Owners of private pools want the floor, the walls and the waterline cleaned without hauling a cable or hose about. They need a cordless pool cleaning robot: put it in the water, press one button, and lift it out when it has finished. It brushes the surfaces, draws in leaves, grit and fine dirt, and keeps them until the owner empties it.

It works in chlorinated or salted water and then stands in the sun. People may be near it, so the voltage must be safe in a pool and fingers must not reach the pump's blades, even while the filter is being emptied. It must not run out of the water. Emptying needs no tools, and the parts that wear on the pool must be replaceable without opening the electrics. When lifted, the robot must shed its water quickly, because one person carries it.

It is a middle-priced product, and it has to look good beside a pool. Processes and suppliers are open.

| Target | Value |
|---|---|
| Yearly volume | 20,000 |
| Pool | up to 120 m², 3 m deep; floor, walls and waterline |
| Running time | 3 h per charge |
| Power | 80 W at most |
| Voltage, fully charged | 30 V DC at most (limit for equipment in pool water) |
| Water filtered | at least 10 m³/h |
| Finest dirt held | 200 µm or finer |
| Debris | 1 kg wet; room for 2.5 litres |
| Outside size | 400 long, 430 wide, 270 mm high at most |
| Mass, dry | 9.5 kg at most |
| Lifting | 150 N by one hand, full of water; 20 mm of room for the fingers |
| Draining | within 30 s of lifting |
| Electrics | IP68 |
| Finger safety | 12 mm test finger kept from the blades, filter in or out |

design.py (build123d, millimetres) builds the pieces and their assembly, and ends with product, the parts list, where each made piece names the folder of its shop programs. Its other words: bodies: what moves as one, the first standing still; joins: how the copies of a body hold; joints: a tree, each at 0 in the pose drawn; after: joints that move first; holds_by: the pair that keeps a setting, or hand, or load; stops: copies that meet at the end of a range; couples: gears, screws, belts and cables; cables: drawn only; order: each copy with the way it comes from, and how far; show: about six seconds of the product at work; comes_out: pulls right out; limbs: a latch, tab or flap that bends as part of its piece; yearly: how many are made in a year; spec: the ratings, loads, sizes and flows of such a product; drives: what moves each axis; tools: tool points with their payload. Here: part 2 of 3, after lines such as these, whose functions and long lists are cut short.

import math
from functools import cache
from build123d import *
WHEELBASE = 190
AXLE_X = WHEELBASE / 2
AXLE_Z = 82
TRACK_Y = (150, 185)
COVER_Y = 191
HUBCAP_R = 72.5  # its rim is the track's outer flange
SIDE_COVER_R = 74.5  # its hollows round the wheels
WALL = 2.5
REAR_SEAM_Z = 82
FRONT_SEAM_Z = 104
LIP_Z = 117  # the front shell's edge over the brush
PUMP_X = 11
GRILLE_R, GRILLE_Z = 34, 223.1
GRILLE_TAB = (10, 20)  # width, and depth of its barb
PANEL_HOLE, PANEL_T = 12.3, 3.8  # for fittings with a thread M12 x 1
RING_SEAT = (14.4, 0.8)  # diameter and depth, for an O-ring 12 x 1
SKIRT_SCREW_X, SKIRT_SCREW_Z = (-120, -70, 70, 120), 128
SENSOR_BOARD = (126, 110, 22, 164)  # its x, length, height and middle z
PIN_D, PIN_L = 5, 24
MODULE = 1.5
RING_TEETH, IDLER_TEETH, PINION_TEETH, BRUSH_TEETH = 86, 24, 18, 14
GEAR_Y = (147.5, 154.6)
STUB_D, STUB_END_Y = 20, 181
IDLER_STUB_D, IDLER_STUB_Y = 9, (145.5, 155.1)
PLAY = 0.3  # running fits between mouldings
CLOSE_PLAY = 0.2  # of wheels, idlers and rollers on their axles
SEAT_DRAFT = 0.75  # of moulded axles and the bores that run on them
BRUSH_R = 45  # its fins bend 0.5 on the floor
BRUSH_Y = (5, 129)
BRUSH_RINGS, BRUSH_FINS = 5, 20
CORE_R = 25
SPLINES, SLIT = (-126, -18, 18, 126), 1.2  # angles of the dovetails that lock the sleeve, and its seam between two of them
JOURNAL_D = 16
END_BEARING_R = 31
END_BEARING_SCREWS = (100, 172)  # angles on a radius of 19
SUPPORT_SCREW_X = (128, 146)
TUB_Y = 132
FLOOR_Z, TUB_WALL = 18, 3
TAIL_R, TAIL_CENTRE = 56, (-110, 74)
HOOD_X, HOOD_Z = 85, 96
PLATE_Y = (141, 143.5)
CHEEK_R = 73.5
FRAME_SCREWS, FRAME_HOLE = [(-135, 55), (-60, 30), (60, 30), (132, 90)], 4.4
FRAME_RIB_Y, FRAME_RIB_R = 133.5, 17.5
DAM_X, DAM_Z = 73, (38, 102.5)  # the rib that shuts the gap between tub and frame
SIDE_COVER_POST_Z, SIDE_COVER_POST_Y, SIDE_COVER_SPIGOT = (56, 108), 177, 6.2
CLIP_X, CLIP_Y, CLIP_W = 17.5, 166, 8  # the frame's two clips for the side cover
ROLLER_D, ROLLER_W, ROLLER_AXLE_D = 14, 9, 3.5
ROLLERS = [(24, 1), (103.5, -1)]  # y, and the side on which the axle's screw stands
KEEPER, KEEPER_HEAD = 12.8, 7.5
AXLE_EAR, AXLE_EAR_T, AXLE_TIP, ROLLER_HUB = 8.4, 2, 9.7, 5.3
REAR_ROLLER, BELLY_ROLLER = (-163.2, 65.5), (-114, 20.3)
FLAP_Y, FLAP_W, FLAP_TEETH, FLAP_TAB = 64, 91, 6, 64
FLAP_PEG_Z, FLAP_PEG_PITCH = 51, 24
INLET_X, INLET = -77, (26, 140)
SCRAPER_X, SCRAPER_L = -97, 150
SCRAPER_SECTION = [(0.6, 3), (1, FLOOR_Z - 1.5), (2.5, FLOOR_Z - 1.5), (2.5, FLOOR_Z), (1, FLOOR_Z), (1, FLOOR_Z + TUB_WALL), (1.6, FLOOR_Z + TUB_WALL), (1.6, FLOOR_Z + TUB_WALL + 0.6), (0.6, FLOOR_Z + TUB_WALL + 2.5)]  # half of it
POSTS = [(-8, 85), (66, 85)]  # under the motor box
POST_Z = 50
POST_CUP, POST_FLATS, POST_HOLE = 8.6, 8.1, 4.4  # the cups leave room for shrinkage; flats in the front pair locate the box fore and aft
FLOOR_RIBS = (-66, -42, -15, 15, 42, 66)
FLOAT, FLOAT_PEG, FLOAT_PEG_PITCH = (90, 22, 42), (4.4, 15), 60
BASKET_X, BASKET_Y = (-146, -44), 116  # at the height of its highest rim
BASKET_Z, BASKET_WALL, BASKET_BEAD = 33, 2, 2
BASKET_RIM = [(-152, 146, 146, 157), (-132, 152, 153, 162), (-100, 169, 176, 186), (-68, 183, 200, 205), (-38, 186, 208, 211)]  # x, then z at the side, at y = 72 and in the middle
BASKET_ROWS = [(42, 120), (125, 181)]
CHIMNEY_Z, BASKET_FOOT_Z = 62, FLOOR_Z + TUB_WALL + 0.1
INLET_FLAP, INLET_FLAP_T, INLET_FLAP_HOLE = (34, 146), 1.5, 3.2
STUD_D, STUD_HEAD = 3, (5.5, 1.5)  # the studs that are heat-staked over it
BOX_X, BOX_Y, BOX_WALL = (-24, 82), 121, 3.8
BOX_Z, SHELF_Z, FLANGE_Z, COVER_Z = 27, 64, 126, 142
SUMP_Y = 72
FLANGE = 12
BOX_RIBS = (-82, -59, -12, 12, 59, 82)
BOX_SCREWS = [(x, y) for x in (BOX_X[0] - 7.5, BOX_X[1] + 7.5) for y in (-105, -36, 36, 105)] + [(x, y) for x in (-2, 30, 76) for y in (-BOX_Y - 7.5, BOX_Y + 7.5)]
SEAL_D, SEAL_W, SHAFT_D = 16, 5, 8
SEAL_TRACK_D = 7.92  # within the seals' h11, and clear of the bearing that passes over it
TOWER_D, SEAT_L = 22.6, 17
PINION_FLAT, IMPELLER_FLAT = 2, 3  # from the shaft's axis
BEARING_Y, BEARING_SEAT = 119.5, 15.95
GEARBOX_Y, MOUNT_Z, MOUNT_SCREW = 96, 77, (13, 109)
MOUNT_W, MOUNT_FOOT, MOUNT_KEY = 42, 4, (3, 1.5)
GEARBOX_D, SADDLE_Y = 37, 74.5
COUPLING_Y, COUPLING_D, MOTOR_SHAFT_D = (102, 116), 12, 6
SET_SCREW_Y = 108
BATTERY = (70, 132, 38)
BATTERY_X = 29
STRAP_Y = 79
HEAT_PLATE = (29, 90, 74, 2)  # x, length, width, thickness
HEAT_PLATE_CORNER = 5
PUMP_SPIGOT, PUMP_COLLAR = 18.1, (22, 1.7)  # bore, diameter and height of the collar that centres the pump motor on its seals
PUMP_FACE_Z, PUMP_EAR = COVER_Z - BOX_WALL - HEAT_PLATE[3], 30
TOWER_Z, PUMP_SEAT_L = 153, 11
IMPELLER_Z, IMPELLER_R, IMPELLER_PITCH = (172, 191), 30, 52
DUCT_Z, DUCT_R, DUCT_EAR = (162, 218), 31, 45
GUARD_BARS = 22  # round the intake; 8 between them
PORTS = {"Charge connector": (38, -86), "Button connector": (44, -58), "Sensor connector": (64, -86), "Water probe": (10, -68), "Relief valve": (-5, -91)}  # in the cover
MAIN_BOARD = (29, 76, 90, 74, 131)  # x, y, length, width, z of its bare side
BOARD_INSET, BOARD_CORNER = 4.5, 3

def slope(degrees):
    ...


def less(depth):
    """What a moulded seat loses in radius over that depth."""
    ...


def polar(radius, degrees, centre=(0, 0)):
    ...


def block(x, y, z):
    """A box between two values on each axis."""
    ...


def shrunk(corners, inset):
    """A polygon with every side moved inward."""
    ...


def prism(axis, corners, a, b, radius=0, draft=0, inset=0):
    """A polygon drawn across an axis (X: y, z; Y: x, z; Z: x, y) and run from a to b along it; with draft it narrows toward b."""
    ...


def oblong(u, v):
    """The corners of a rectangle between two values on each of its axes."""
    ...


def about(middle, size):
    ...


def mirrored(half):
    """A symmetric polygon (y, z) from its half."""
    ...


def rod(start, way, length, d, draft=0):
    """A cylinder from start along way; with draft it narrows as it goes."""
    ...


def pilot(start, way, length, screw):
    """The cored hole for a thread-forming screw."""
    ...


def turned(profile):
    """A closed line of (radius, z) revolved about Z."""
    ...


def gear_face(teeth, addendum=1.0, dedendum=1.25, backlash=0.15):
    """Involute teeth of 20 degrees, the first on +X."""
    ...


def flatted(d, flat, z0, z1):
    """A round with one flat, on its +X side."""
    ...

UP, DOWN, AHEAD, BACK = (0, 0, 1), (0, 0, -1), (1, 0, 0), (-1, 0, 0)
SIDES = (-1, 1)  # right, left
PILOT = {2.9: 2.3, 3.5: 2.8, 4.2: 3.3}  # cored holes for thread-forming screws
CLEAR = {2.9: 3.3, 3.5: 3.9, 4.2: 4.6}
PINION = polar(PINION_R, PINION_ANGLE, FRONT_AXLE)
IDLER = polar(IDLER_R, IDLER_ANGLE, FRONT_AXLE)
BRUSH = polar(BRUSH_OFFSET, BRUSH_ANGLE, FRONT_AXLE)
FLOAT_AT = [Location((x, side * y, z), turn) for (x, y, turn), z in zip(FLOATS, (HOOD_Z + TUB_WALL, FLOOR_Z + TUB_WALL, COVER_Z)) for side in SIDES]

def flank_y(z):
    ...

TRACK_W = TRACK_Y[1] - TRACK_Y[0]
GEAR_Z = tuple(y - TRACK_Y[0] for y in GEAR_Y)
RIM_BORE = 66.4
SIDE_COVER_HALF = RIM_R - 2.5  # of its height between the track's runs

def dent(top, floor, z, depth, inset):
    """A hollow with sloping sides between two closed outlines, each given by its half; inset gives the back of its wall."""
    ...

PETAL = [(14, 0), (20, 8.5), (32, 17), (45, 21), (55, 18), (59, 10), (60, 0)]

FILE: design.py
PETAL_FLOOR = [(26, 0), (28, 5.5), (35, 11), (44, 14), (50, 12), (53, 6.5), (54, 0)]
SPOKE_SLOT = [(27, 0), (36, 2), (47, 3.8), (55, 4.4), (58, 0)]
SPOKE_SLOT_FLOOR = [(40, 0), (44, 0.7), (49, 1.3), (53, 1.5), (54.5, 0)]


@cache
def hubcap_body(inset):
    face, r = COVER_Y - TRACK_Y[0], HUBCAP_R - inset
    with BuildPart() as body:
        with BuildSketch(Plane.XZ) as section:
            Polygon((0, TRACK_W - 10), (r + 0.3, TRACK_W - 10), (r, face - 3.5 - 0.6 * inset), (HUBCAP_R - 10.5, face - inset), (0, face - inset), align=None)
            fillet([v for v in section.vertices() if v.X > 1 and v.Y > TRACK_W][0:2], 3.5 - inset)
        revolve(axis=Axis.Z)
        with PolarLocations(0, 5):
            add(dent(PETAL, PETAL_FLOOR, face, 6, inset), mode=Mode.SUBTRACT)
        with PolarLocations(0, 5, 36):
            add(dent(SPOKE_SLOT, SPOKE_SLOT_FLOOR, face, 3, inset), mode=Mode.SUBTRACT)
    return body.part


def make_wheel_cover():
    rim, skirt = TRACK_W - 0.5, RIM_BORE - 0.3
    with BuildPart() as cover:
        add(hubcap_body(0))
        add([hubcap_body(2), turned([(66, 0), (80, 0), (80, TRACK_W + 0.8), (66, TRACK_W + 0.3)])], mode=Mode.SUBTRACT)
        add(turned([(skirt - 1.5, rim - 6.5), (skirt - 0.2, rim - 6.5), (skirt + 0.5, rim - 3.6), (skirt + 0.5, rim - 2.6), (skirt, rim - 2.1), (skirt, rim), (skirt + 1.5, rim), (skirt + 1.5, TRACK_W + 0.3),
                    (HUBCAP_R - 1, TRACK_W + 0.45), (HUBCAP_R - 1.5, rim + 3), (skirt - 1.7, rim + 4.6)]))  # skirt with its snap bead, which slopes both ways, so that the cover can be prised off
        add(prism("Z", oblong((-70, 70), about(0, 2.5)), rim - 7, rim - 2.1, draft=1), mode=Mode.SUBTRACT)  # slots for the wheel's keys
    return cover.part


@cache
def side_cover_body(inset):
    """X along the track, Y up from the axles."""
    low, face, half = 0.5, COVER_Y - TRACK_Y[0], SIDE_COVER_HALF
    with BuildPart() as body:
        add(prism("Z", oblong(about(0, 120), about(0, 2 * half)), low, face - inset, draft=0.7, inset=inset))
        for side in SIDES:
            r, rim = SIDE_COVER_R + inset, face - 3 - 0.75 * inset
            add(Pos(side * AXLE_X, 0) * turned([(0, low - 1), (r, low - 1), (r + 0.5, rim), (r + 9.5, rim + 4), (0, rim + 4)]), mode=Mode.SUBTRACT)
            add(prism("X", [(side * (half + 0.3 - inset), rim - 3), (side * (half - 6.7 - inset), rim + 4), (side * 80, rim + 4), (side * 80, rim - 3)], -70, 70), mode=Mode.SUBTRACT)
    return body.part


def horn_cuts(lift=0):
    """The side cover's walls stop short of its four horns."""
    return [prism("Y", [(side * 41, -5), (side * 90, -5), (side * 90, 30), (side * 47, 30)], -90, 90, inset=-lift) for side in SIDES]


def clip_windows():
    z = CLIP_Y - TRACK_Y[0]
    return [block((side * (CLIP_X - 0.5), side * (CLIP_X + 5)), about(0, CLIP_W + 1), (z - 0.1, z + 5)) for side in SIDES]


def make_side_cover():
    foot = SIDE_COVER_POST_Y - TRACK_Y[0]
    with BuildPart() as cover:
        add(side_cover_body(0))
        add([side_cover_body(WALL), *horn_cuts()], mode=Mode.SUBTRACT)
        add(clip_windows(), mode=Mode.SUBTRACT)
        for z in SIDE_COVER_POST_Z:  # spigots that stand on the frame's posts
            add([rod((0, z - AXLE_Z, foot), UP, COVER_Y - 1 - SIDE_COVER_POST_Y, 7.6, -0.7), rod((0, z - AXLE_Z, foot), DOWN, 4, SIDE_COVER_SPIGOT, 2)])
            add(rod((0, z - AXLE_Z, foot - 4), UP, COVER_Y - WALL - SIDE_COVER_POST_Y + 4, 4.2, SEAT_DRAFT), mode=Mode.SUBTRACT)
    return cover.part


def make_side_float():
    """It fills the side cover."""
    low, high = -2.5, COVER_Y - TRACK_Y[0] - WALL - 1
    with BuildPart() as foam:
        add(prism("Z", oblong(about(0, 90), about(0, 2 * SIDE_COVER_HALF - 6.6)), low, high, draft=1))
        add(side_cover_body(WALL + 0.3) + block((-50, 50), (-70, 70), (low, 20)), mode=Mode.INTERSECT)
        for side in SIDES:
            add(rod((side * AXLE_X, 0, low), UP, high - low, 2 * (SIDE_COVER_R + WALL + 0.5), -1), mode=Mode.SUBTRACT)
            add(prism("Z", oblong(sorted((side * (CLIP_X - 4.5), side * 30)), about(0, CLIP_W + 2)), low, high, draft=-1), mode=Mode.SUBTRACT)
        add([rod((0, z - AXLE_Z, low), UP, high - low, 12.6, 1) for z in SIDE_COVER_POST_Z], mode=Mode.SUBTRACT)
    return foam.part


def gear_rim(teeth):
    """The diameter inside a gear's rim."""
    return MODULE * (teeth - 2.5) - 4.4


def make_pinion():
    low, high = GEAR_Z
    with BuildPart() as pinion:
        with BuildSketch(Plane.XY.offset(low)):
            add(gear_face(PINION_TEETH))
        extrude(amount=high - low)
        add(rod((0, 0, low), UP, high - low - WALL, gear_rim(PINION_TEETH), 1.5), mode=Mode.SUBTRACT)
        add(rod((0, 0, high - 1), DOWN, high - low - 1, 12.8, 1))
        add(flatted(SEAL_TRACK_D - 0.08, PINION_FLAT, low, high), mode=Mode.SUBTRACT)
    return pinion.part


IDLER_HUB_Z = (IDLER_STUB_Y[0] + PLAY / 2 - TRACK_Y[0], IDLER_STUB_Y[1] - PLAY / 2 - TRACK_Y[0])


def make_idler():
    """Its bore runs under the whole width of its teeth."""
    (low, high), (foot, top), hub = GEAR_Z, IDLER_HUB_Z, IDLER_STUB_D / 2 + 2.2
    with BuildPart() as idler:
        with BuildSketch(Plane.XY.offset(low)):
            add(gear_face(IDLER_TEETH))
        extrude(amount=high - low)
        add(rod((0, 0, high), DOWN, high - low - WALL, gear_rim(IDLER_TEETH), 1.5), mode=Mode.SUBTRACT)
        add(turned([(0, foot), (hub - 0.1, foot), (hub, low + 1), (hub - 0.15, top), (0, top)]))
        add(rod((0, 0, foot), UP, top - foot, IDLER_STUB_D + CLOSE_PLAY, SEAT_DRAFT), mode=Mode.SUBTRACT)
    return idler.part


def journal(y):
    """The radius of the brush gear's journal at y."""
    return JOURNAL_D / 2 - less(GEAR_Y[0] - y)


def make_brush_gear():
    """With its journal, and the keyed plug that turns the brush."""
    end, plug, tip = BRUSH_Y[1] - 14 - TRACK_Y[0], BRUSH_Y[1] - TRACK_Y[0], journal(BRUSH_Y[1] - 13.2)
    with BuildPart() as gear:
        with BuildSketch(Plane.XY.offset(GEAR_Z[0])):  # the teeth are drafted
            add(gear_face(BRUSH_TEETH, 0.93, 1.32, 0.35))
        with BuildSketch(Plane.XY.offset(GEAR_Z[1])):
            add(gear_face(BRUSH_TEETH))
        loft(ruled=True)
        add(turned([(0, end), (tip - 0.6, end), (tip, end + 0.8), (JOURNAL_D / 2, GEAR_Z[0]), (0, GEAR_Z[0])]))
        add(rod((0, 0, GEAR_Z[1]), DOWN, GEAR_Z[1] - end - 2.5, 11.5, 1.5), mode=Mode.SUBTRACT)
        with PolarLocations(0, 2):  # keyways
            add(prism("Z", oblong((6.2, 10), about(0, 3.5)), end, plug - 1, draft=SEAT_DRAFT), mode=Mode.SUBTRACT)
    return gear.part


# ---------------------------------------------------------------- brush
BRUSH_L = BRUSH_Y[1] - BRUSH_Y[0]
RING_W = BRUSH_L / BRUSH_RINGS
DOVETAIL = [(CORE_R - 2, -2.8), (CORE_R + 0.1, -2), (CORE_R + 1.8, -3.1), (CORE_R + 1.8, 3.1), (CORE_R + 0.1, 2), (CORE_R - 2, 2.8)]


def make_brush_core():
    """Z = 0 is its middle; the keyed end is +Z."""
    half = BRUSH_L / 2
    with BuildPart() as core:
        for way, fit in ((1, -0.04), (-1, PLAY / 2)):
            bore = journal(BRUSH_Y[1]) + fit
            add(turned([(r, way * z) for r, z in ((0, 0), (CORE_R, 0), (CORE_R - 0.6, half), (CORE_R - 2.6, half), (CORE_R - 3.3, 1.25), (bore + 2.7, 1.25), (bore + 2.05, half), (bore + 0.7, half), (bore - less(0.7), half - 0.7), (bore - less(half - 1.25), 1.25), (0, 1.25))]))
            with Locations(*(Rot(0, 0, angle) for angle in SPLINES)):
                add(prism("Z", DOVETAIL, 0, way * half, draft=0.55))
        with PolarLocations(0, 2):  # keys for the gear
            add(prism("Z", oblong((5.9, 9.5), about(0, 4.5)), 1, half - 1.5, draft=SEAT_DRAFT))
    return core.part


def make_brush_ring():
    """It is open at a seam, and is peeled off its dovetails and wrapped on again with the core in place."""
    bore, hub, fin = CORE_R - 0.6, CORE_R + 3, RING_W / 2 - 0.6
    with BuildPart() as ring:
        for way in SIDES:
            add(turned([(bore, 0), (hub, 0), (hub - 0.2, way * RING_W / 2), (bore + 0.12, way * RING_W / 2)]))
            with PolarLocations(0, BRUSH_FINS, 180 / BRUSH_FINS):
                add(prism("Z", [(hub - 1, -1.2), (BRUSH_R, -0.65), (BRUSH_R, 0.65), (hub - 1, 1.2)], 0, way * fin, draft=0.6))
            with Locations(*(Rot(0, 0, angle) for angle in SPLINES)):
                add(prism("Z", DOVETAIL, 0, way * RING_W / 2, draft=-0.6, inset=0.5), mode=Mode.SUBTRACT)
            add(prism("Z", oblong((bore - 1, hub + 1), about(0, SLIT)), 0, way * RING_W / 2, draft=-0.6), mode=Mode.SUBTRACT)
    return ring.part


def support_pilots():
    return [pilot((x - BRUSH[0], HOOD_Z - BRUSH[1] + 1, 0), (0, -1, 0), 12.5, 2.9) for x in SUPPORT_SCREW_X]


def make_brush_support():
    """Built about the brush's axis: X forward, Y up."""
    top, half, pin = HOOD_Z - BRUSH[1], BRUSH_Y[0] - PLAY, journal(BRUSH_Y[1])
    with BuildSketch() as outline:
        with BuildLine():
            CenterArc((0, 0), 38, 150, 235)
            Polyline(polar(38, 25), (17, top), (-11, top), polar(38, 150))
        make_face()
    with BuildSketch() as pocket:
        add(outline.sketch)
        offset(amount=-2.8)
        with Locations(*((x - BRUSH[0], top) for x in SUPPORT_SCREW_X)):
            RectangleRounded(5.6, 26, 2, mode=Mode.SUBTRACT)
    with BuildPart() as support:
        extrude(outline.sketch, amount=3, both=True)
        for way in SIDES:
            extrude(Pos(0, 0, way * 1.2) * pocket.sketch, amount=2, dir=(0, 0, way), mode=Mode.SUBTRACT)
            add(turned([(r, way * z) for r, z in ((0, 1), (9.3, 1), (9.2, half), (pin, half), (pin - less(11), half + 11), (pin - 0.7, half + 12), (0, half + 12))]))
            add(rod((0, 0, way * (half + 12)), (0, 0, -way), half + 11, 12.4, 1), mode=Mode.SUBTRACT)
        add(support_pilots(), mode=Mode.SUBTRACT)
    return support.part


def make_brush_bearing():
    """Z = 0 is the face toward the brush."""
    height, bore = PLATE_Y[0] - BRUSH_Y[1] - PLAY, journal(PLATE_Y[1]) + PLAY / 2
    with BuildPart() as bearing:
        add(turned([(bore - less(height + WALL), 0), (END_BEARING_R, 0), (END_BEARING_R - 0.2, height), (END_BEARING_R - 2.2, height), (END_BEARING_R - 2.4, WALL), (bore + 2.6, WALL), (bore + 2.4, height + WALL), (bore + 0.5, height + WALL), (bore, height + WALL - 0.5)]))
        for angle in END_BEARING_SCREWS:
            add(rod((*polar(19, angle - sum(END_BEARING_SCREWS) / 2), 1), UP, height - 1, 7, 1))
            add(pilot((*polar(19, angle - sum(END_BEARING_SCREWS) / 2), height), DOWN, 9.5, 2.9), mode=Mode.SUBTRACT)
    return bearing.part


# ---------------------------------------------------------------- chassis
def tub_outline(inset, y):
    """The tub seen from the side: round tail, flat floor and the hood over the brush; open far above."""
    (cx, cz), r = TAIL_CENTRE, TAIL_R - inset
    at = lambda x, z: Vector(x, y, z)
    bend, hood = (HOOD_X + 39.5, HOOD_Z - 38.5), 38.5 + inset
    corners = [at(cx, cz - r), at(HOOD_X - 0.8 - inset, cz - r), at(bend[0] - hood, bend[1])]
    front = [at(bend[0], bend[1] + hood), at(153 - 0.6 * inset, HOOD_Z + inset), at(180 - 1.1 * inset, 150), at(cx - r - 2, 150), at(cx - r, cz)]
    arcs = [Edge.make_three_point_arc(front[-1], at(*polar(r, 225, TAIL_CENTRE)), corners[0]), Edge.make_three_point_arc(corners[-1], at(*polar(hood, 135, bend)), front[0])]
    return Wire([*arcs, *(Edge.make_line(a, b) for run in (corners, front) for a, b in zip(run, run[1:]))])


def roller_places():
    """Each roller's y, and the way to its axle's screw."""
    return [(side * y, side * way) for y, way in ROLLERS for side in SIDES]


@cache
def tub_body(inset):
    half = [TUB_Y - inset - 0.25 * inset * way for way in (1, -1)]
    with BuildPart() as body:
        add(Solid.extrude(Face(tub_outline(inset, -TUB_Y - 1)), (0, 2 * TUB_Y + 2, 0)))
        add(prism("X", mirrored([(half[0], 10), (half[1], 125), (half[1], 160)]), -200, 200), mode=Mode.INTERSECT)
        for y, _ in roller_places():
            add(prism("Z", oblong((-190, REAR_ROLLER[0] + ROLLER_D / 2 + 1), about(y, ROLLER_W + 2)), 30, 77 + inset, draft=0.7, inset=-inset - 0.6), mode=Mode.SUBTRACT)
            add(prism("Z", oblong(about(BELLY_ROLLER[0], ROLLER_D + 3), about(y, ROLLER_W + 2)), 10, BELLY_ROLLER[1] + ROLLER_D / 2 + 1 + inset, draft=1, inset=-inset - 0.2), mode=Mode.SUBTRACT)
        add([rod((x, side * y, 10), UP, POST_Z - 10 - TUB_WALL + inset, 11 + 2 * inset, 1.5) for x, y in POSTS for side in SIDES], mode=Mode.SUBTRACT)
    return body.part


def tub_rim(lift=0):
    """All that lies under the tub's rim."""
    return prism("Y", [(-200, 0), (200, 0), (200, LIP_Z - PLAY), (150, LIP_Z - PLAY), (140, FRONT_SEAM_Z), (DAM_X - 2, FRONT_SEAM_Z), (DAM_X - 4, REAR_SEAM_Z), (-200, REAR_SEAM_Z)], -190, 190, inset=-lift)


def inlet_slot(inset, z0, z1):
    return prism("Z", oblong(about(INLET_X, INLET[0]), about(0, INLET[1])), z0, z1, radius=6, draft=1, inset=inset)


def flap_pegs(side):
    return [side * FLAP_Y + k * FLAP_PEG_PITCH for k in (-1, 0, 1)]


def frame_pilots(side):
    return [pilot((x, side * PLATE_Y[0], z), (0, -side, 0), 14, 3.5) for x, z in FRAME_SCREWS]

def ear_pocket(y, way):
    """The span in y of the pocket for the ear of a roller's axle."""
    return y + way * 3, y + way * (KEEPER + AXLE_EAR / 2 + 0.15)


def tail_holes():
    """Drains, holes for the flaps' pegs, and seats for the rear rollers' axles."""
    (x, z), holes = REAR_ROLLER, []
    for y in flap_pegs(-1) + flap_pegs(1):
        holes += [rod((-175, y, FLAP_PEG_Z), AHEAD, 23, 3.8), prism("X", oblong(about(y, 18.6), (32.7, 45.3)), -175, -134, radius=2, draft=0.6)]
    for y, way in roller_places():
        holes += [block((-175, x + ROLLER_AXLE_D / 2), (y, y - way * (AXLE_TIP + 0.2)), about(z, ROLLER_AXLE_D + CLOSE_PLAY)), block((-175, x + AXLE_EAR_T / 2), ear_pocket(y, way), about(z, AXLE_EAR + CLOSE_PLAY))]
        holes += [block((-175, x + ROLLER_AXLE_D / 2 + 0.1), (y, y + way * (ROLLER_HUB + 2.7)), about(z, ROLLER_AXLE_D + CLOSE_PLAY)), rod((-175, y + way * KEEPER, z), AHEAD, 21, PILOT[2.9])]
    return holes


def belly_holes():
    """Seats for the axles of the rollers under the floor."""
    (x, z), slot, holes = BELLY_ROLLER, ROLLER_AXLE_D + CLOSE_PLAY, []
    for y, way in roller_places():
        holes += [block(about(x, slot), (y, y - way * (AXLE_TIP + 0.2)), (10, z + ROLLER_AXLE_D / 2)), block(about(x, AXLE_EAR + CLOSE_PLAY), ear_pocket(y, way), (10, z + AXLE_EAR_T / 2))]
        holes += [block(about(x, slot), (y, y + way * (ROLLER_HUB + 2.7)), (10, z + ROLLER_AXLE_D / 2 + 0.1)), rod((x, y + way * KEEPER, 10), UP, 18, PILOT[2.9])]
    return holes


def float_pegs(places):
    return [at * rod((way * FLOAT_PEG_PITCH / 2, 0, -1), UP, FLOAT_PEG[1] + 1, FLOAT_PEG[0], 1) for at in places for way in SIDES]


def make_chassis():
    inner = FLOOR_Z + TUB_WALL
    with BuildPart() as cheeks:  # the ends of the brush bay
        for side in SIDES:
            add(prism("X", [(side * TUB_Y, 5), (side * (TUB_Y - 2), 5), (side * (TUB_Y - 3.2), 120), (side * TUB_Y, 120)], HOOD_X - 1, 200))
        add(prism("Y", [(HOOD_X - 1, FLOOR_Z), (130, FLOOR_Z), (161, 55), (164.5, 66), (165.3, LIP_Z), (HOOD_X - 1, LIP_Z)], -150, 150), mode=Mode.INTERSECT)
        add([rod((BRUSH[0], -150, BRUSH[1]), (0, 1, 0), 300, 2 * END_BEARING_R + 0.8), block((BRUSH[0] - END_BEARING_R - 0.4, 200), (-150, 150), (0, BRUSH[1]))], mode=Mode.SUBTRACT)
    with BuildPart() as pads:  # behind the rollers' axles
        for y, way in roller_places():
            add(prism("Z", oblong((-170, REAR_ROLLER[0] + 4.1), about(y + way * 3.7, 32.6)), 40, REAR_ROLLER[1] + 6.8, draft=1))
            add(prism("Z", oblong((-170, REAR_ROLLER[0] + 6.5), about(y + way * (KEEPER - 1.2), 8.4)), 40, REAR_ROLLER[1] + 3.2, draft=1))
            add(prism("Z", oblong(about(BELLY_ROLLER[0], 13), about(y + way * 3.7, 31.6)), FLOOR_Z, BELLY_ROLLER[1] + 3.6, draft=1))
            add(rod((BELLY_ROLLER[0], y + way * KEEPER, BELLY_ROLLER[1]), UP, 7, 6.4, 1))
        add(tub_body(TUB_WALL / 2), mode=Mode.INTERSECT)
    with BuildPart() as tub:
        add(tub_body(0))
        add(cheeks.part)
        add(tub_rim(), mode=Mode.INTERSECT)
        add(tub_body(TUB_WALL), mode=Mode.SUBTRACT)
        add(pads.part)
        # inlet with its collar, and the slot for the scraper
        add(inlet_slot(-2, inner - 1, BASKET_Z + 5))
        add([inlet_slot(0, inner - 1, 60), inlet_slot(0, inner - 1, inner - 0.9), prism("Z", oblong(about(INLET_X, INLET[0]), about(0, INLET[1])), 10, inner - 1, radius=6)], mode=Mode.SUBTRACT)
        add(block(about(SCRAPER_X, 2.1), about(0, SCRAPER_L + 0.4), (FLOOR_Z - 1, inner + 1)), mode=Mode.SUBTRACT)
        # ribs and bosses
        add([prism("Z", oblong((-40, HOOD_X - 2), about(y, 2.2)), inner - 1, BOX_Z - 1, draft=1) for y in FLOOR_RIBS])
        cup, flat = ([(d / 2, 0), (d / 2 + wall, 0), (d / 2 + wall - 0.1, 3), (d / 2 + 0.65, 3), (d / 2 + 0.05, 2.2)] for d, wall in ((POST_CUP, 2.15), (POST_FLATS, 1.5)))
        add([Pos(x, side * y, POST_Z) * turned(cup) for x, y in POSTS for side in SIDES])  # cups that locate the motor box
        add([Pos(x, side * y, POST_Z) * Rot(0, 0, turn) * prism("Y", flat, -2.2, 2.2) for x, y in POSTS[1:] for side in SIDES for turn in (0, 180)])
        add(float_pegs(FLOAT_AT[:4]))
        add([rod((x, side * (TUB_Y - 1), z), (0, side, 0), PLATE_Y[0] - TUB_Y + 1, 8, 1) for x, z in FRAME_SCREWS for side in SIDES])
        holes = [rod((x, 0, HOOD_Z - 1), UP, 5, CLEAR[2.9]) for x in SUPPORT_SCREW_X]
        for side in SIDES:
            holes += frame_pilots(side)
            holes += [rod((x, side * y, POST_Z - 4), UP, 6, POST_HOLE) for x, y in POSTS]
            holes += [rod((PINION[0], side * (TUB_Y - 6), PINION[1]), (0, side, 0), 8, 26)]
        add(holes + belly_holes() + tail_holes(), mode=Mode.SUBTRACT)
    return tub.part


def cheek_outline(inset, y0, y1):
    """The lower outline of a side frame, drafted from y0 toward y1."""
    wires = []
    for y in (y0, y1):
        r, at = CHEEK_R - inset - abs(y - y0) * slope(1) * (-1 if inset else 1), lambda x, z, y=y: Vector(x, y, z)
        arcs = [Edge.make_three_point_arc(*(at(*polar(r, a, (side * AXLE_X, AXLE_Z))) for a in angles)) for side, angles in ((-1, (180, 225, 270)), (1, (270, 315, 360)))]
        top = [at(AXLE_X + r, AXLE_Z), at(AXLE_X + r - 3, 130), at(-AXLE_X - r, 130), at(-AXLE_X - r, AXLE_Z)]
        wires.append(Wire([*arcs, Edge.make_line(at(-AXLE_X, AXLE_Z - r), at(AXLE_X, AXLE_Z - r)), *(Edge.make_line(a, b) for a, b in zip(top, top[1:]))]))
    return Solid.make_loft(wires, ruled=True)


def clip_holes():
    """The holes in a left frame through which the mould forms the barbs of its clips."""
    return [prism("Y", oblong(sorted((way * (CLIP_X - 0.3), way * (CLIP_X + 3))), about(AXLE_Z, CLIP_W)), *PLATE_Y) for way in SIDES]


def make_left_frame():
    (inner, outer), out, into = PLATE_Y, (0, 1, 0), (0, -1, 0)
    shoulder = GEAR_Y[0] - 1.2 - PLAY
    low, high = DAM_Z
    with BuildPart() as dam:  # so that the pump draws through the inlet, and not past the tub's side
        add(prism("Y", [(-170, low - 1), (DAM_X + 1, low - 1), (DAM_X + 1, high - 1), (175, high - 1), (175, high + 1), (DAM_X - 1, high + 1), (DAM_X - 1, low + 1), (-170, low + 1)], inner, TUB_Y + 0.2, draft=1))
        add(cheek_outline(WALL / 2, inner, TUB_Y), mode=Mode.INTERSECT)
    with BuildPart() as clips:
        clip = [(-2.7, outer), (-0.3, outer), (0, CLIP_Y), (1.05, CLIP_Y), (1.05, CLIP_Y + 1), (-0.6, CLIP_Y + 4.5), (-1.8, CLIP_Y + 4.5)]
        add([prism("Z", [(way * (CLIP_X + out), y) for out, y in clip], *about(AXLE_Z, CLIP_W)) for way in SIDES])
        add(prism("Y", oblong((-30, 30), about(AXLE_Z, CLIP_W)), outer, CLIP_Y + 5, draft=0.6), mode=Mode.INTERSECT)
    with BuildPart() as ribs:  # against the track's pull on the stub axles
        add([prism("Y", oblong((-AXLE_X, AXLE_X), about(AXLE_Z + way * (FRAME_RIB_R - 1), 2)), inner, FRAME_RIB_Y, draft=1) for way in SIDES])
        for x in (-AXLE_X, AXLE_X):
            add([prism("Y", oblong(about(x, 2), (AXLE_Z - CHEEK_R + 1.5, SKIRT_SCREW_Z + 12)), inner, FRAME_RIB_Y, draft=1), rod((x, inner, AXLE_Z), into, inner - FRAME_RIB_Y, 2 * FRAME_RIB_R + 1, 1)])
            add(rod((x, inner, AXLE_Z), into, inner - FRAME_RIB_Y, 2 * FRAME_RIB_R - 4, -1), mode=Mode.SUBTRACT)
        add(rod((PINION[0], inner, PINION[1]), into, inner - TUB_Y - 0.5, TOWER_D + 4.4, 1))  # a collar locates the frame on the motor box's tower, and a fork on the tub's rearmost boss
        add(rod((PINION[0], TUB_Y + 0.5, PINION[1]), out, inner - TUB_Y - 0.5, TOWER_D - 0.35, 0.75), mode=Mode.SUBTRACT)
        add(rod((PINION[0], TUB_Y + 0.5, PINION[1]), out, 0.6, TOWER_D + 0.85, 45), mode=Mode.SUBTRACT)
        add([prism("Y", oblong(about(FRAME_SCREWS[0][0], 8), about(FRAME_SCREWS[0][1] + way * 4.9, 2)), inner, inner - 3, draft=3) for way in SIDES])
    with BuildPart() as frame:
        add([cheek_outline(0, inner, TUB_Y + 0.2), cheek_outline(0, inner, outer + 3)])
        add([cheek_outline(WALL, inner, TUB_Y), cheek_outline(WALL, outer, outer + 4)], mode=Mode.SUBTRACT)
        add(prism("Y", [(-200, 0), (200, 0), (200, FRONT_SEAM_Z - 0.3), (0, FRONT_SEAM_Z - 0.3), (0, REAR_SEAM_Z - 0.3), (-200, REAR_SEAM_Z - 0.3)], 120, 160), mode=Mode.INTERSECT)
        with BuildSketch(Plane.XZ.offset(-inner)):  # the plate behind the shells' skirts
            with Locations((0, AXLE_Z)):
                SlotCenterToCenter(WHEELBASE, 2 * (CHEEK_R - 5))
        extrude(amount=inner - outer)
        add([rod((BRUSH[0], inner, BRUSH[1]), into, 12, 2 * END_BEARING_R + 0.8, -1), rod((BRUSH[0], inner, BRUSH[1]), out, WALL, JOURNAL_D + 5.8), *clip_holes()], mode=Mode.SUBTRACT)
        add([dam.part, clips.part, ribs.part])
        add(rod((PINION[0], inner, PINION[1]), out, WALL, SHAFT_D + 2), mode=Mode.SUBTRACT)  # the drive shaft passes freely
        for x in (-AXLE_X, AXLE_X):  # stub axles
            stub = [(13.5, inner), (16, inner), (15, shoulder), (STUB_D / 2, shoulder), (STUB_D / 2 - less(STUB_END_Y - shoulder), STUB_END_Y - 0.8), (STUB_D / 2 - 1, STUB_END_Y), (PILOT[4.2] / 2, STUB_END_Y), (PILOT[4.2] / 2, STUB_END_Y - 12),
                    (4, STUB_END_Y - 12), (4.2, STUB_END_Y - WALL), (7.1, STUB_END_Y - WALL), (7.6, shoulder - WALL), (13, shoulder - WALL)]
            add(rod((x, inner, AXLE_Z), out, WALL, 29), mode=Mode.SUBTRACT)
            add(Pos(x, 0, AXLE_Z) * Rot(-90, 0, 0) * turned(stub))
        foot, tip = IDLER_STUB_Y  # the idler's stub
        add([rod((IDLER[0], inner, IDLER[1]), out, foot - inner, 13, 1), rod((IDLER[0], foot, IDLER[1]), out, tip - foot, IDLER_STUB_D, SEAT_DRAFT)])
        add(pilot((IDLER[0], tip, IDLER[1]), into, tip - inner, 3.5), mode=Mode.SUBTRACT)
        add([rod((x, outer, SKIRT_SCREW_Z), out, flank_y(SKIRT_SCREW_Z) - WALL - outer - 0.04, 8) for x in SKIRT_SCREW_X] + [rod((x, inner, SKIRT_SCREW_Z), into, 6, 7.6, 1) for x in SKIRT_SCREW_X])
        for z in SIDE_COVER_POST_Z:  # hollow posts for the side cover
            add(rod((0, inner, z), out, SIDE_COVER_POST_Y - inner, 13.4, 1))
            add([rod((0, inner, z), out, SIDE_COVER_POST_Y - WALL - inner, 9.2, 1), rod((0, inner, z), out, 40, SIDE_COVER_SPIGOT + 0.2)], mode=Mode.SUBTRACT)
        holes = [(x, SKIRT_SCREW_Z, PILOT[3.5]) for x in SKIRT_SCREW_X] + [(x, z, FRAME_HOLE) for x, z in FRAME_SCREWS]
        holes += [(*polar(19, angle, BRUSH), CLEAR[2.9]) for angle in END_BEARING_SCREWS]
        add([rod((x, inner - 7, z), out, 11, d) for x, z, d in holes], mode=Mode.SUBTRACT)
    return frame.part


def make_right_frame():
    with BuildPart() as frame:
        add(mirror(make_left_frame(), Plane.XZ, mode=Mode.PRIVATE))
    return frame.part


def make_roller():
    r, half, bore = ROLLER_D / 2, ROLLER_W / 2, (ROLLER_AXLE_D + CLOSE_PLAY) / 2
    side = [(r, 0), (r - 0.4, half - 1.5), (r - 1.2, half), (r - 1.8, half), (r - 2, 0.9), (3.5, 0.9), (3.3, ROLLER_HUB), (bore + 0.4, ROLLER_HUB), (bore + 0.05, ROLLER_HUB - 0.4), (bore, 0)]
    with BuildPart() as roller:
        add(turned([(x, -z) for x, z in side[-2:0:-1]] + side))
    return roller.part


def make_roller_axle():
    """Along X from the roller's middle, with Z outward. Its ear is screwed into a square pocket, and its tip bears in a notch."""
    root = ROLLER_HUB + CLOSE_PLAY
    with BuildPart() as axle:
        add(rod((-AXLE_TIP, 0, 0), AHEAD, AXLE_TIP + root + 2.3, ROLLER_AXLE_D))
        chamfer(axle.edges().filter_by(GeomType.CIRCLE), 0.4)
        add(block((root, KEEPER + AXLE_EAR / 2), about(0, AXLE_EAR), about(0, AXLE_EAR_T)))
        with Locations((KEEPER, 0)):
            Cylinder(CLEAR[2.9] / 2, AXLE_EAR_T, mode=Mode.SUBTRACT)
    return axle.part


def on_tail(out, degrees):
    """A point (x, z) that stands out from the tub's round tail, so many degrees below its widest line."""
    return polar(TAIL_R + out, 180 + degrees, TAIL_CENTRE)


def flap_sheet(inner, outer, top, bottom, half):
    at = lambda out, a: Vector(on_tail(out, a)[0], -half, on_tail(out, a)[1])
    arcs = [Edge.make_three_point_arc(at(out, top), at(out, (top + bottom) / 2), at(out, bottom)) for out in (inner, outer)]
    return Solid.extrude(Face(Wire([*arcs, *(Edge.make_line(at(inner, a), at(outer, a)) for a in (top, bottom))])), (0, 2 * half, 0))


def make_drain_flap():
    """Hangs on three pegs and swings out when the robot is lifted; suction keeps it shut."""
    with BuildPart() as flap:
        add([flap_sheet(0.05, 1.7, 19.5, 54, FLAP_W / 2), flap_sheet(0.05, 1.7, 16.5, 19.5, FLAP_TAB / 2)])
        for k in range(FLAP_TEETH):
            y = (k - (FLAP_TEETH - 1) / 2) * 16
            add(prism("Y", [on_tail(1, 22), on_tail(6, 24.5), on_tail(6, 28), on_tail(1.2, 47), on_tail(0.8, 35)], *about(y, 9)))
        with Locations(*(Pos(-161.9, k * FLAP_PEG_PITCH, FLAP_PEG_Z) * Rot(0, 90, 0) for k in (-1, 0, 1))):  # barbed pegs
            add(turned([(0, 0), (1.85, 0), (1.85, 5.5), (2.4, 5.5), (2.4, 6), (1.2, 8.5), (0, 8.5)]))
    return flap.part


def make_scraper():
    """A lip whose barb snaps through the floor."""
    with BuildPart() as strip:
        with BuildSketch():
            Polygon(*mirrored(SCRAPER_SECTION), align=None)
        extrude(amount=SCRAPER_L / 2, both=True)
    return strip.part


def make_float():
    """It is pressed on two pegs, and has too little room above it to leave them."""
    with BuildPart() as foam:
        add(prism("Z", oblong(about(0, FLOAT[0]), about(0, FLOAT[1])), 0, FLOAT[2], radius=4, draft=1))
        fillet(foam.edges().group_by(Axis.Z)[-1], 2)
        with GridLocations(FLOAT_PEG_PITCH, 0, 2, 1):
            Cylinder(FLOAT_PEG[0] / 2 - 0.4, 2 * (FLOAT_PEG[1] + 1), mode=Mode.SUBTRACT)
    return foam.part


# ---------------------------------------------------------------- basket
BASKET_TOP = 215
BASKET_LEAN = (3, 1.5, 1.5)  # degrees: rear wall, front wall, sides
BASKET_CORNERS = (24, 12)  # radii: rear, front


def basket_size(z):
    """The rear wall's x, the front wall's x and the sides' y at z."""
    rear, front, side = (slope(a) for a in BASKET_LEAN)
    return BASKET_X[0] + (150 - z) * rear, BASKET_X[1] - (BASKET_TOP - z) * front, BASKET_Y - (BASKET_TOP - z) * side


def basket_outline(rear, front, side, z, inset):
    face = Face(Wire.make_polygon([(x, y, z) for x, y in shrunk(oblong((rear, front), (-side, side)), inset)]))
    face = face.fillet_2d(BASKET_CORNERS[0] - inset, face.vertices().group_by(Axis.X)[0])
    return face.fillet_2d(BASKET_CORNERS[1] - inset, face.vertices().group_by(Axis.X)[-1]).outer_wire()


@cache
def basket_body(inset):
    with BuildPart() as body:
        add(Solid.make_loft([basket_outline(*basket_size(z), z, inset) for z in (BASKET_Z + inset, BASKET_TOP)], ruled=True))
        add(inlet_slot(-2.3 - inset, BASKET_Z - 4, CHIMNEY_Z - BASKET_WALL + inset), mode=Mode.SUBTRACT)
    return body.part


def basket_rim(lift=0):
    """All that lies under the basket's rim, which follows the lid and rises to a grip at the rear."""
    sections = []
    for x, side, shoulder, middle in BASKET_RIM:
        half = [(125, side), (100, (side + shoulder) / 2 + (shoulder - side) / 8), (72, shoulder), (40, middle - 0.4), (20, middle)]
        points = [Vector(x, y, z + lift) for y, z in mirrored(half)]
        corners = [points[-1], Vector(x, -125, 20), Vector(x, 125, 20), points[0]]
        sections.append(Wire([Edge.make_spline(points, parameters=[-p.Y for p in points]), *(Edge.make_line(a, b) for a, b in zip(corners, corners[1:]))]))
    return Solid.make_loft(sections)


def basket_openings(axis, way):
    """The mesh windows of one wall."""
    (low, _), split = BASKET_ROWS[0], [(-99, -53), (-48, -2.5), (2.5, 48), (53, 99)]
    if axis == "Y":
        outlines = [oblong((-114, -64), BASKET_ROWS[0]), [(-117, 125), (-64, 125), (-64, 170), (-95, 158), (-117, 144)]]
    elif way > 0:
        outlines = [oblong(y, z) for y in split for z in BASKET_ROWS]
    else:
        outlines = [oblong((max(a, -86), min(b, 86)), (low, 128)) for a, b in split]
    span = (way * 108, way * 125) if axis == "Y" else (-52, -35) if way > 0 else (-137, -155)
    return [prism(axis, corners, *span) for corners in outlines]


def rim_ribs():
    """The short ribs inside the rim, over the windows; each runs out into the wall at its foot."""
    wedge = lambda wall, way, low, high: [(wall + way, low), (wall + way * 0.02, low), (wall - way * 0.22, low + 1), (wall - way * 0.12, high), (wall + way, high)]
    ribs = [prism("Y", wedge(basket_size(184.5)[1] - BASKET_WALL, 1, 184.5, 191 if k in (0, 11) else 195), *about((k - 5.5) * 18, 1.2)) for k in range(12)]
    for x, z in ((-66, 172.5), (-88, 163.5), (-110, 151.5)):
        ribs += [prism("X", wedge(side * (basket_size(z)[2] - BASKET_WALL), side, z, z + 6), *about(x, 1.2)) for side in SIDES]
    return ribs


def flap_studs():
    return [(INLET_X + INLET[0] / 2 - 1, y) for y in (-50, 0, 50)]


def make_basket(head=STUD_HEAD):
    with BuildPart() as basket:
        add([basket_body(0), basket_body(-BASKET_BEAD) - basket_rim(-2.5)])
        add(basket_rim(), mode=Mode.INTERSECT)
        add(basket_body(BASKET_WALL), mode=Mode.SUBTRACT)
        add(rim_ribs())
        add(prism("Z", oblong((INLET_X - INLET[0] / 2, INLET_X + INLET[0] / 2 - 5), about(0, INLET[1] - 2)), CHIMNEY_Z - 4, CHIMNEY_Z + 2, radius=4), mode=Mode.SUBTRACT)
        for x, y in flap_studs():
            add([rod((x, y, CHIMNEY_Z - 0.5), UP, INLET_FLAP_T + 0.5, STUD_D), rod((x, y, CHIMNEY_Z + INLET_FLAP_T), UP, head[1], head[0])])
        for side in SIDES:  # feet
            add(prism("Z", oblong((-98, -58), about(side * 84, 2)), BASKET_Z + 1, BASKET_FOOT_Z, draft=1))
        add([cut for axis in "XY" for way in SIDES for cut in basket_openings(axis, way)], mode=Mode.SUBTRACT)
    return basket.part


def make_mesh():
    """The sleeve of mesh, which lies on the outside of the frame."""
    with BuildPart() as mesh:
        add(basket_body(-0.3))
        add(prism("Y", [(-160, 38), (-30, 38), (-30, 183.5), (-57, 183.5), (-62, 172), (-95, 160), (-119, 146), (-130, 132), (-160, 132)], -130, 130), mode=Mode.INTERSECT)
        add([basket_body(0), block((-110, -55), (-90, 90), (20, 70))], mode=Mode.SUBTRACT)
    return mesh.part


def make_inlet_flap():
    with BuildPart() as flap:
        with BuildSketch():
            RectangleRounded(*INLET_FLAP, 6)
            with Locations(*((x - INLET_X, y) for x, y in flap_studs())):
                Circle(INLET_FLAP_HOLE / 2, mode=Mode.SUBTRACT)
        extrude(amount=INLET_FLAP_T)
    return flap.part


# ---------------------------------------------------------------- motor box
def box_plan(inset, z0, z1, draft=0):
    return prism("Z", oblong(BOX_X, (-BOX_Y, BOX_Y)), z0, z1, radius=12, draft=draft, inset=inset)


@cache
def box_body(inset):
    with BuildPart() as body:
        add(box_plan(inset, FLANGE_Z, BOX_Z + inset, 0.7))
        for side in SIDES:  # the sump for the battery lies between two shelves
            add(prism("X", [(side * (SUMP_Y - 0.8 - inset), 20), (side * (SUMP_Y - inset), SHELF_Z + inset), (side * 140, SHELF_Z + inset), (side * 140, 20)], -40, 100), mode=Mode.SUBTRACT)
    return body.part


def mount_screws():
    return [(PINION[0] + way * MOUNT_SCREW[0], side * MOUNT_SCREW[1]) for way in SIDES for side in SIDES]


def shaft_seat(side):
    """The bore for a 688 bearing and two shaft seals 8 x 16 x 5, reamed in a jig that rests on the motor mount's rails and key."""
    seat = turned([(0, 115), (6.7, 115), (6.7, BEARING_Y - 0.7), (BEARING_SEAT / 2 - 0.2, BEARING_Y), (BEARING_SEAT / 2, BEARING_Y), (BEARING_SEAT / 2, BEARING_Y + 16.2), (SEAL_D / 2 + 0.5, BEARING_Y + SEAT_L), (0, BEARING_Y + SEAT_L)])
    return Pos(PINION[0], 0, PINION[1]) * Rot(-90 * side, 0, 0) * seat


def make_motor_box():
    floor, shelf, pack_top = BOX_Z + BOX_WALL, SHELF_Z + BOX_WALL, BOX_Z + BOX_WALL + BATTERY[2]
    with BuildPart() as box:
        add([box_body(0), box_plan(-FLANGE, FLANGE_Z, FLANGE_Z - 4, 1)])
        add([rod((x, y, FLANGE_Z - 3), DOWN, 9, 7.4, 1) for x, y in BOX_SCREWS])
        add([rod((x, side * y, SHELF_Z + 1), DOWN, SHELF_Z + 1 - POST_Z, 8.4, 1) for x, y in POSTS for side in SIDES])
        add([rod((BATTERY_X, side * STRAP_Y, SHELF_Z + 1), DOWN, 7, 7.4, 1) for side in SIDES])
        add([rod((PINION[0], side * (BOX_Y - 2), PINION[1]), (0, side, 0), BEARING_Y + SEAT_L - BOX_Y + 2, TOWER_D, 1) for side in SIDES])
        for x, way in zip(BOX_X, SIDES):  # ribs against the water's pressure
            add([prism("Z", oblong(sorted((x - way * 2.5, x + way * 5)), about(y, 4)), FLANGE_Z - 3, SHELF_Z + 16, draft=0.6) for y in BOX_RIBS])
        add([box_body(BOX_WALL), box_plan(-2.8, FLANGE_Z - 2.2, FLANGE_Z) - box_plan(0.8, FLANGE_Z - 3, FLANGE_Z + 1)], mode=Mode.SUBTRACT)
        add([rod((x, y, shelf - 1), UP, MOUNT_Z - shelf + 1, 7.8, 1) for x, y in mount_screws()] + [rod((BATTERY_X, side * STRAP_Y, shelf - 1), UP, pack_top - shelf + 1, 7.4) for side in SIDES])
        for side in SIDES:  # two rails and a key line each motor mount up with the shaft's seat; a saddle catches the gearbox in a fall
            span = sorted((side * (GEARBOX_Y + 0.3), side * (BOX_Y - 2)))
            add([prism("Z", oblong(about(PINION[0] + way * MOUNT_SCREW[0], 2.8), span), shelf - 1, MOUNT_Z, draft=1) for way in SIDES])
            add(prism("Z", oblong(about(PINION[0], MOUNT_KEY[0] + 0.3), span), shelf - 1, MOUNT_Z + MOUNT_KEY[1], draft=0.8))
            add(prism("Z", oblong(about(PINION[0], 30), about(side * SADDLE_Y, 3.4)), shelf - 1, PINION[1] - 12, draft=1) - rod((PINION[0], 0, PINION[1]), (0, side, 0), GEARBOX_Y, GEARBOX_D + 0.2))
        for way in SIDES:  # ribs that locate the pack
            add([prism("Z", oblong(sorted((BATTERY_X + way * (BATTERY[0] / 2 + 0.2), BATTERY_X + way * 50.5)), about(y, 2)), floor - 1, floor + 14, draft=0.7) for y in (-40, 40)])
            add([prism("Z", oblong(about(BATTERY_X + dx, 2.4), sorted((way * (BATTERY[1] / 2 + 0.1), way * (SUMP_Y - 2)))), floor - 1, floor + 22, draft=0.6) for dx in (-20, 20)])
        holes = [pilot((x, y, FLANGE_Z), DOWN, 13, 3.5) for x, y in BOX_SCREWS] + [pilot((x, y, MOUNT_Z), DOWN, 11, 3.5) for x, y in mount_screws()]
        for side in SIDES:
            holes += [pilot((x, side * y, POST_Z), UP, 13, 3.5) for x, y in POSTS] + [pilot((BATTERY_X, side * STRAP_Y, pack_top), DOWN, 8, 2.9)]
            holes.append(shaft_seat(side))
        add(holes, mode=Mode.SUBTRACT)
    return box.part


def make_box_seal():
    """Z = 0 is the floor of its groove; drawn unsqueezed."""
    with BuildPart() as seal:
        add(box_plan(-2.2, 0, 2.7))
        add(box_plan(0.2, -1, 4), mode=Mode.SUBTRACT)
        chamfer(seal.edges().group_by(Axis.Z)[-1], 0.6)
    return seal.part


def board_screws():
    x, y, length, width, _ = MAIN_BOARD
    return [(x + a * (length / 2 - BOARD_INSET), y + b * (width / 2 - BOARD_INSET)) for a in SIDES for b in SIDES]


def make_box_cover():
    roof, seal_foot = COVER_Z - BOX_WALL, TOWER_Z - PUMP_SEAT_L
    collar_d, collar_h = PUMP_COLLAR
    with BuildPart() as cover:
        add([box_plan(-FLANGE, FLANGE_Z, FLANGE_Z + 4, 1), box_plan(0, FLANGE_Z, COVER_Z, 2)])
        add(box_plan(BOX_WALL, FLANGE_Z, roof, 2), mode=Mode.SUBTRACT)
        add([rod((PUMP_X, 0, roof + 1), UP, TOWER_Z - roof - 1, TOWER_D, 1), rod((PUMP_X, 0, roof), DOWN, collar_h, collar_d, 2)])
        add([rod((PUMP_X, side * PUMP_EAR, roof + 1), UP, 9.6, 7.6, 1) for side in SIDES])
        add([rod((PUMP_X, side * DUCT_EAR, roof + 1), UP, DUCT_Z[0] - roof - 1, 7.8, 1) for side in SIDES])
        add([rod((x, y, roof + 1), DOWN, roof + 1 - MAIN_BOARD[4], 6.6, 1) for x, y in board_screws()])
        add(float_pegs(FLOAT_AT[4:]))
        add([prism("Z", oblong((BOX_X[0] + 2, BOX_X[1] - 2), about(y, 2)), roof + 1, roof - 4, draft=1) for y in (-104, 76)])
        for inset, top, bottom, draft in ((2, roof + 1, FLANGE_Z, 1), (BOX_WALL + 0.2, FLANGE_Z, FLANGE_Z - 4, 6)):  # tongues lead it into the box
            reach = BOX_WALL + 2.8 - 0.3 * (top == FLANGE_Z)
            add([prism("Z", oblong(sorted((x - way * inset, x - way * reach)), about(y, 2.4 + 0.6 * (top > FLANGE_Z))), top, bottom, draft=draft) for x, way in zip(BOX_X, SIDES) for y in (-60, 60)])
            add([prism("Z", oblong(about(HEAT_PLATE[0], 2.4 + 0.6 * (top > FLANGE_Z)), sorted((side * (BOX_Y - inset), side * (BOX_Y - reach)))), top, bottom, draft=draft) for side in SIDES])
        seat = [(0, roof - collar_h), (PUMP_SPIGOT / 2 + less(collar_h + 1), roof - collar_h), (PUMP_SPIGOT / 2, roof + 1), (5, roof + 1), (5, seal_foot - 1.7), (BEARING_SEAT / 2 - 0.2, seal_foot), (BEARING_SEAT / 2, seal_foot), (BEARING_SEAT / 2, TOWER_Z - 0.8), (SEAL_D / 2 + 0.5, TOWER_Z), (0, TOWER_Z)]  # reamed for two shaft seals, in a jig that is centred in the collar
        holes = [Pos(PUMP_X, 0) * turned(seat), *(rod((x, y, FLANGE_Z), UP, 5, CLEAR[3.5]) for x, y in BOX_SCREWS)]
        holes += [pilot((x, y, MAIN_BOARD[4]), UP, 9, 2.9) for x, y in board_screws()] + [rod((x, y, roof), UP, depth, d) for x, y in PORTS.values() for d, depth in ((PANEL_HOLE, PANEL_T), RING_SEAT)]
        for side in SIDES:
            holes += [pilot((PUMP_X, side * PUMP_EAR, roof), UP, 8.6, 3.5), pilot((PUMP_X, side * DUCT_EAR, DUCT_Z[0]), DOWN, DUCT_Z[0] - COVER_Z, 3.5)]
        add(holes, mode=Mode.SUBTRACT)
    return cover.part


def heat_plate_holes():
    """Diameter and place of each, from the plate's middle."""
    return [(PUMP_COLLAR[0] + PLAY, (PUMP_X - HEAT_PLATE[0], 0)), *((4, (PUMP_X - HEAT_PLATE[0], side * PUMP_EAR)) for side in SIDES)]


def make_heat_plate():
    """Clamped under the roof on thermal paste, it spreads the pump motor's heat to the water that is drawn over the cover."""
    with BuildPart() as plate:
        with BuildSketch():
            RectangleRounded(*HEAT_PLATE[1:3], HEAT_PLATE_CORNER)
            for d, at in heat_plate_holes():
                with Locations(at):
                    Circle(d / 2, mode=Mode.SUBTRACT)
        extrude(amount=HEAT_PLATE[3])
    return plate.part


def make_battery_strap():
    with BuildPart() as strap:
        with BuildSketch():
            RectangleRounded(14, 2 * STRAP_Y + 12, 4)
            with GridLocations(0, 2 * STRAP_Y, 1, 2):
                Circle(CLEAR[2.9] / 2, mode=Mode.SUBTRACT)
        extrude(amount=3)
    return strap.part


def make_motor_mount():
    """Built about the motor's axis, with Z = 0 at the gearbox's face and Y up."""
    foot, reach, half = MOUNT_Z - PINION[1], MOUNT_SCREW[1] - GEARBOX_Y, MOUNT_W / 2
    with BuildPart() as gussets:
        add([prism("Z", oblong(about(way * (half - 1.4), 2.8), (foot + 1, 12)), 3, reach + 5, draft=0.75) for way in SIDES])
        add(prism("X", [(foot, 3), (10, 3), (foot + MOUNT_FOOT - 0.5, reach + 5), (foot, reach + 5)], -half, half), mode=Mode.INTERSECT)
    with BuildPart() as mount:
        with BuildSketch() as plate:
            Polygon(*oblong((-half, half), (foot, 18)), align=None)
            fillet(plate.vertices().group_by(Axis.Y)[-1], 7)
            Circle(6.03, mode=Mode.SUBTRACT)
            with PolarLocations(14, 2):  # hole pattern of a 37 mm gearbox
                Circle(1.7, mode=Mode.SUBTRACT)
        extrude(amount=3)
        sole = [(foot, 3), (foot + MOUNT_FOOT + 1.6, 3), (foot + MOUNT_FOOT + 0.1, 4.5), (foot + MOUNT_FOOT - 0.06, reach + 5), (foot, reach + 5)]
        add([prism("X", sole, -half, half) & prism("Z", oblong((-half, half), (foot - 5, 0)), 3, reach + 5, draft=0.75), gussets.part])
        add(mount_seats(), mode=Mode.SUBTRACT)
    return mount.part


def mount_seats():
    """The mount's screw holes, and the groove for the box's key."""
    foot, reach = MOUNT_Z - PINION[1], MOUNT_SCREW[1] - GEARBOX_Y
    return [block(about(0, MOUNT_KEY[0] + 0.1), (foot - 1, foot + MOUNT_KEY[1] + 0.2), (-1, reach + 6)), *(rod((way * MOUNT_SCREW[0], foot - 1, reach), (0, 1, 0), MOUNT_FOOT + 2, CLEAR[3.5]) for way in SIDES)]


SHAFT_L = GEAR_Y[1] - COUPLING_Y[0]

SHAFT_STEPS = [(COUPLING_D, COUPLING_Y[1] - COUPLING_Y[0] + 1), (10, BEARING_Y - COUPLING_Y[0]), (SHAFT_D, BEARING_Y + 5.5 - COUPLING_Y[0]), (SEAL_TRACK_D, SHAFT_L)]  # diameter, and where it ends
SHAFT_BORE, SHAFT_DRILL, FLAT_L = 12, 5.8, GEAR_Y[1] - GEAR_Y[0]


def make_drive_shaft():
    """Z = 0 is the end that takes the motor's shaft."""
    (d0, z0), (d1, z1), (seat, seat_end), (d2, z2) = SHAFT_STEPS
    bore, drill = MOTOR_SHAFT_D / 2, SHAFT_DRILL / 2
    with BuildPart() as shaft:
        add(turned([(0, SHAFT_BORE + 0.6 + drill * slope(20)), (drill, SHAFT_BORE + 0.6), (drill, SHAFT_BORE), (bore, SHAFT_BORE), (bore, 0.3), (bore + 0.3, 0), (d0 / 2 - 0.3, 0), (d0 / 2, 0.3), (d0 / 2, z0), (d1 / 2, z0), (d1 / 2, z1), (seat / 2, z1), (seat / 2, seat_end), (d2 / 2, seat_end), (d2 / 2, z2 - 1), (d2 / 2 - 0.5, z2), (0, z2)]))
        add(block((PINION_FLAT, 6), (-6, 6), (z2 - FLAT_L, z2)), mode=Mode.SUBTRACT)
        add(rod((0, 0, SET_SCREW_Y - COUPLING_Y[0]), AHEAD, 7, 3), mode=Mode.SUBTRACT)  # M3
    return shaft.part


def duct_windows():
    width, barb = GRILLE_TAB
    return [block(about(0, width + 0.6), (side * (DUCT_R - 2), side * (DUCT_R + 5)), (GRILLE_Z - barb - 3.5, GRILLE_Z - barb + 0.2)) for side in SIDES]


def make_duct():
    low, top = DUCT_Z
    with BuildPart() as duct:
        add(turned([(DUCT_R + 4, low), (DUCT_R + 7, low), (DUCT_R + 6.9, low + 2), (DUCT_R + 3, low + 8), (DUCT_R + 2.2, top), (DUCT_R + 0.4, top), (DUCT_R + less(1.3), top - 0.6), (DUCT_R - less(4.1), top - 6), (DUCT_R + 0.45, low + 7)]))
        with BuildSketch(Plane.XY.offset(low)):
            SlotCenterToCenter(2 * DUCT_EAR, 13, rotation=90)
            Circle(DUCT_R + 5, mode=Mode.SUBTRACT)
            with GridLocations(0, 2 * DUCT_EAR, 1, 2):
                Circle(CLEAR[3.5] / 2, mode=Mode.SUBTRACT)
        extrude(amount=3)
        with PolarLocations(0, GUARD_BARS):  # no finger reaches the impeller from the basket's bay
            add(prism("Z", oblong((DUCT_R + 4.1, DUCT_R + 6.9), about(0, 2.4)), low, COVER_Z + 2, draft=0.75))
        add(duct_windows(), mode=Mode.SUBTRACT)
    return duct.part


BLADES, BLADE_SWEEP = 3, 90


def helicoid(radii, below, above):
    """What lies between two heights about the middle surface of a blade."""
    sections = []
    for k in range(7):
        angle = BLADE_SWEEP * k / 6
        z = IMPELLER_Z[0] + 2.5 + IMPELLER_PITCH * angle / 360
        sections.append(Wire.make_polygon([(*polar(r, -angle), z + dz) for r, dz in ((radii[0], -below[0]), (radii[1], -below[1]), (radii[1], above[1]), (radii[0], above[0]))]))
    return Solid.make_loft(sections)


def make_impeller():
    low, top = IMPELLER_Z
    with BuildPart() as impeller:
        add(turned([(0, low), (7.1, low), (6.8, top - 1.5), (5.6, top), (0, top)]))
        with PolarLocations(0, BLADES):
            add(helicoid((6.5, IMPELLER_R), (1.7, 0.9), (1.7, 0.9)))
            add(rod((0, 0, low), UP, top - low, 14.3, -1) & helicoid((5.5, 10), (20, 20), (0, 0)))  # under a blade the hub's draft runs the other way
        add([flatted(SHAFT_D + 0.05, IMPELLER_FLAT + 0.03, low, top - 3), rod((0, 0, top - 9), DOWN, 12, SHAFT_D + 0.1, -SEAT_DRAFT), rod((0, 0, low), UP, 30, 3.4)], mode=Mode.SUBTRACT)
    return impeller.part


def bare_board(length, width, holes):
    with BuildPart() as board:
        with BuildSketch():
            RectangleRounded(length, width, BOARD_CORNER)
            with Locations(*holes):
                Circle(1.6, mode=Mode.SUBTRACT)
        extrude(amount=1.6)
    return board.part


MAIN_BOARD_HOLES = [(x - MAIN_BOARD[0], y - MAIN_BOARD[1]) for x, y in board_screws()]
SENSOR_BOARD_HOLES = [(side * (SENSOR_BOARD[1] / 2 - BOARD_INSET), 0) for side in SIDES]


def make_main_board():
    return bare_board(*MAIN_BOARD[2:4], MAIN_BOARD_HOLES)


def make_sensor_board():
    return bare_board(*SENSOR_BOARD[1:3], SENSOR_BOARD_HOLES)


# ---------------------------------------------------------------- bought parts
def pan_screw(d, length, head, height, tip):
    with BuildPart() as screw:
        add(turned([(0, -length), (tip[0] / 2, -length), (d / 2, tip[1] - length), (d / 2, 0), (head / 2, 0), (head / 2, 0.55 * height), (0.33 * head, height), (0, height)]))
        with Locations((0, 0, height)):
            Box(0.52 * head, 0.13 * head, height, mode=Mode.SUBTRACT)
            Box(0.13 * head, 0.52 * head, height, mode=Mode.SUBTRACT)
    return screw.part


def tapping_screw(d, length):
    return pan_screw(d, length, 1.9 * d, 0.83 * d, (0.2 * d, 0.8 * d))


def collar_screw():
    """DIN 968 ST2.9 x 9.5."""
    with BuildPart() as screw:
        add(tapping_screw(2.9, 9.5))
        Cylinder(KEEPER_HEAD / 2, 0.6, align=(Align.CENTER, Align.CENTER, Align.MIN))
    return screw.part


def machine_screw(length):
    """ISO 7045 M3."""
    return pan_screw(3, length, 5.6, 2.4, (2.3, 0.35))


def ring(bore, outside, width, edge=0):
    with BuildPart() as part:
        Cylinder(outside / 2, width, align=(Align.CENTER, Align.CENTER, Align.MIN))
        if edge:
            chamfer(part.edges().filter_by(GeomType.CIRCLE), edge)
        Cylinder(bore / 2, 2 * width, mode=Mode.SUBTRACT)
    return part.part


def set_screw():
    with BuildPart() as screw:
        add(turned([(0, -3), (1.15, -3), (1.5, -2.65), (1.5, 0), (0, 0)]))
        with BuildSketch():
            RegularPolygon(0.75, 6, major_radius=False)
        extrude(amount=-1.2, mode=Mode.SUBTRACT)
    return screw.part


def thin_nut():
    """ISO 4035 M12 x 1."""
    with BuildPart() as nut:
        with BuildSketch():
            RegularPolygon(9, 6, major_radius=False)
            Circle(6, mode=Mode.SUBTRACT)
        extrude(amount=6)
    return nut.part


def hinge_pin():
    """Grooved pin ISO 8745; the ridges on the half in the bracket are left off."""
    with BuildPart() as pin:
        Cylinder(PIN_D / 2, PIN_L, align=(Align.CENTER, Align.CENTER, Align.MIN))
        chamfer(pin.edges().filter_by(GeomType.CIRCLE), 0.5)
    return pin.part
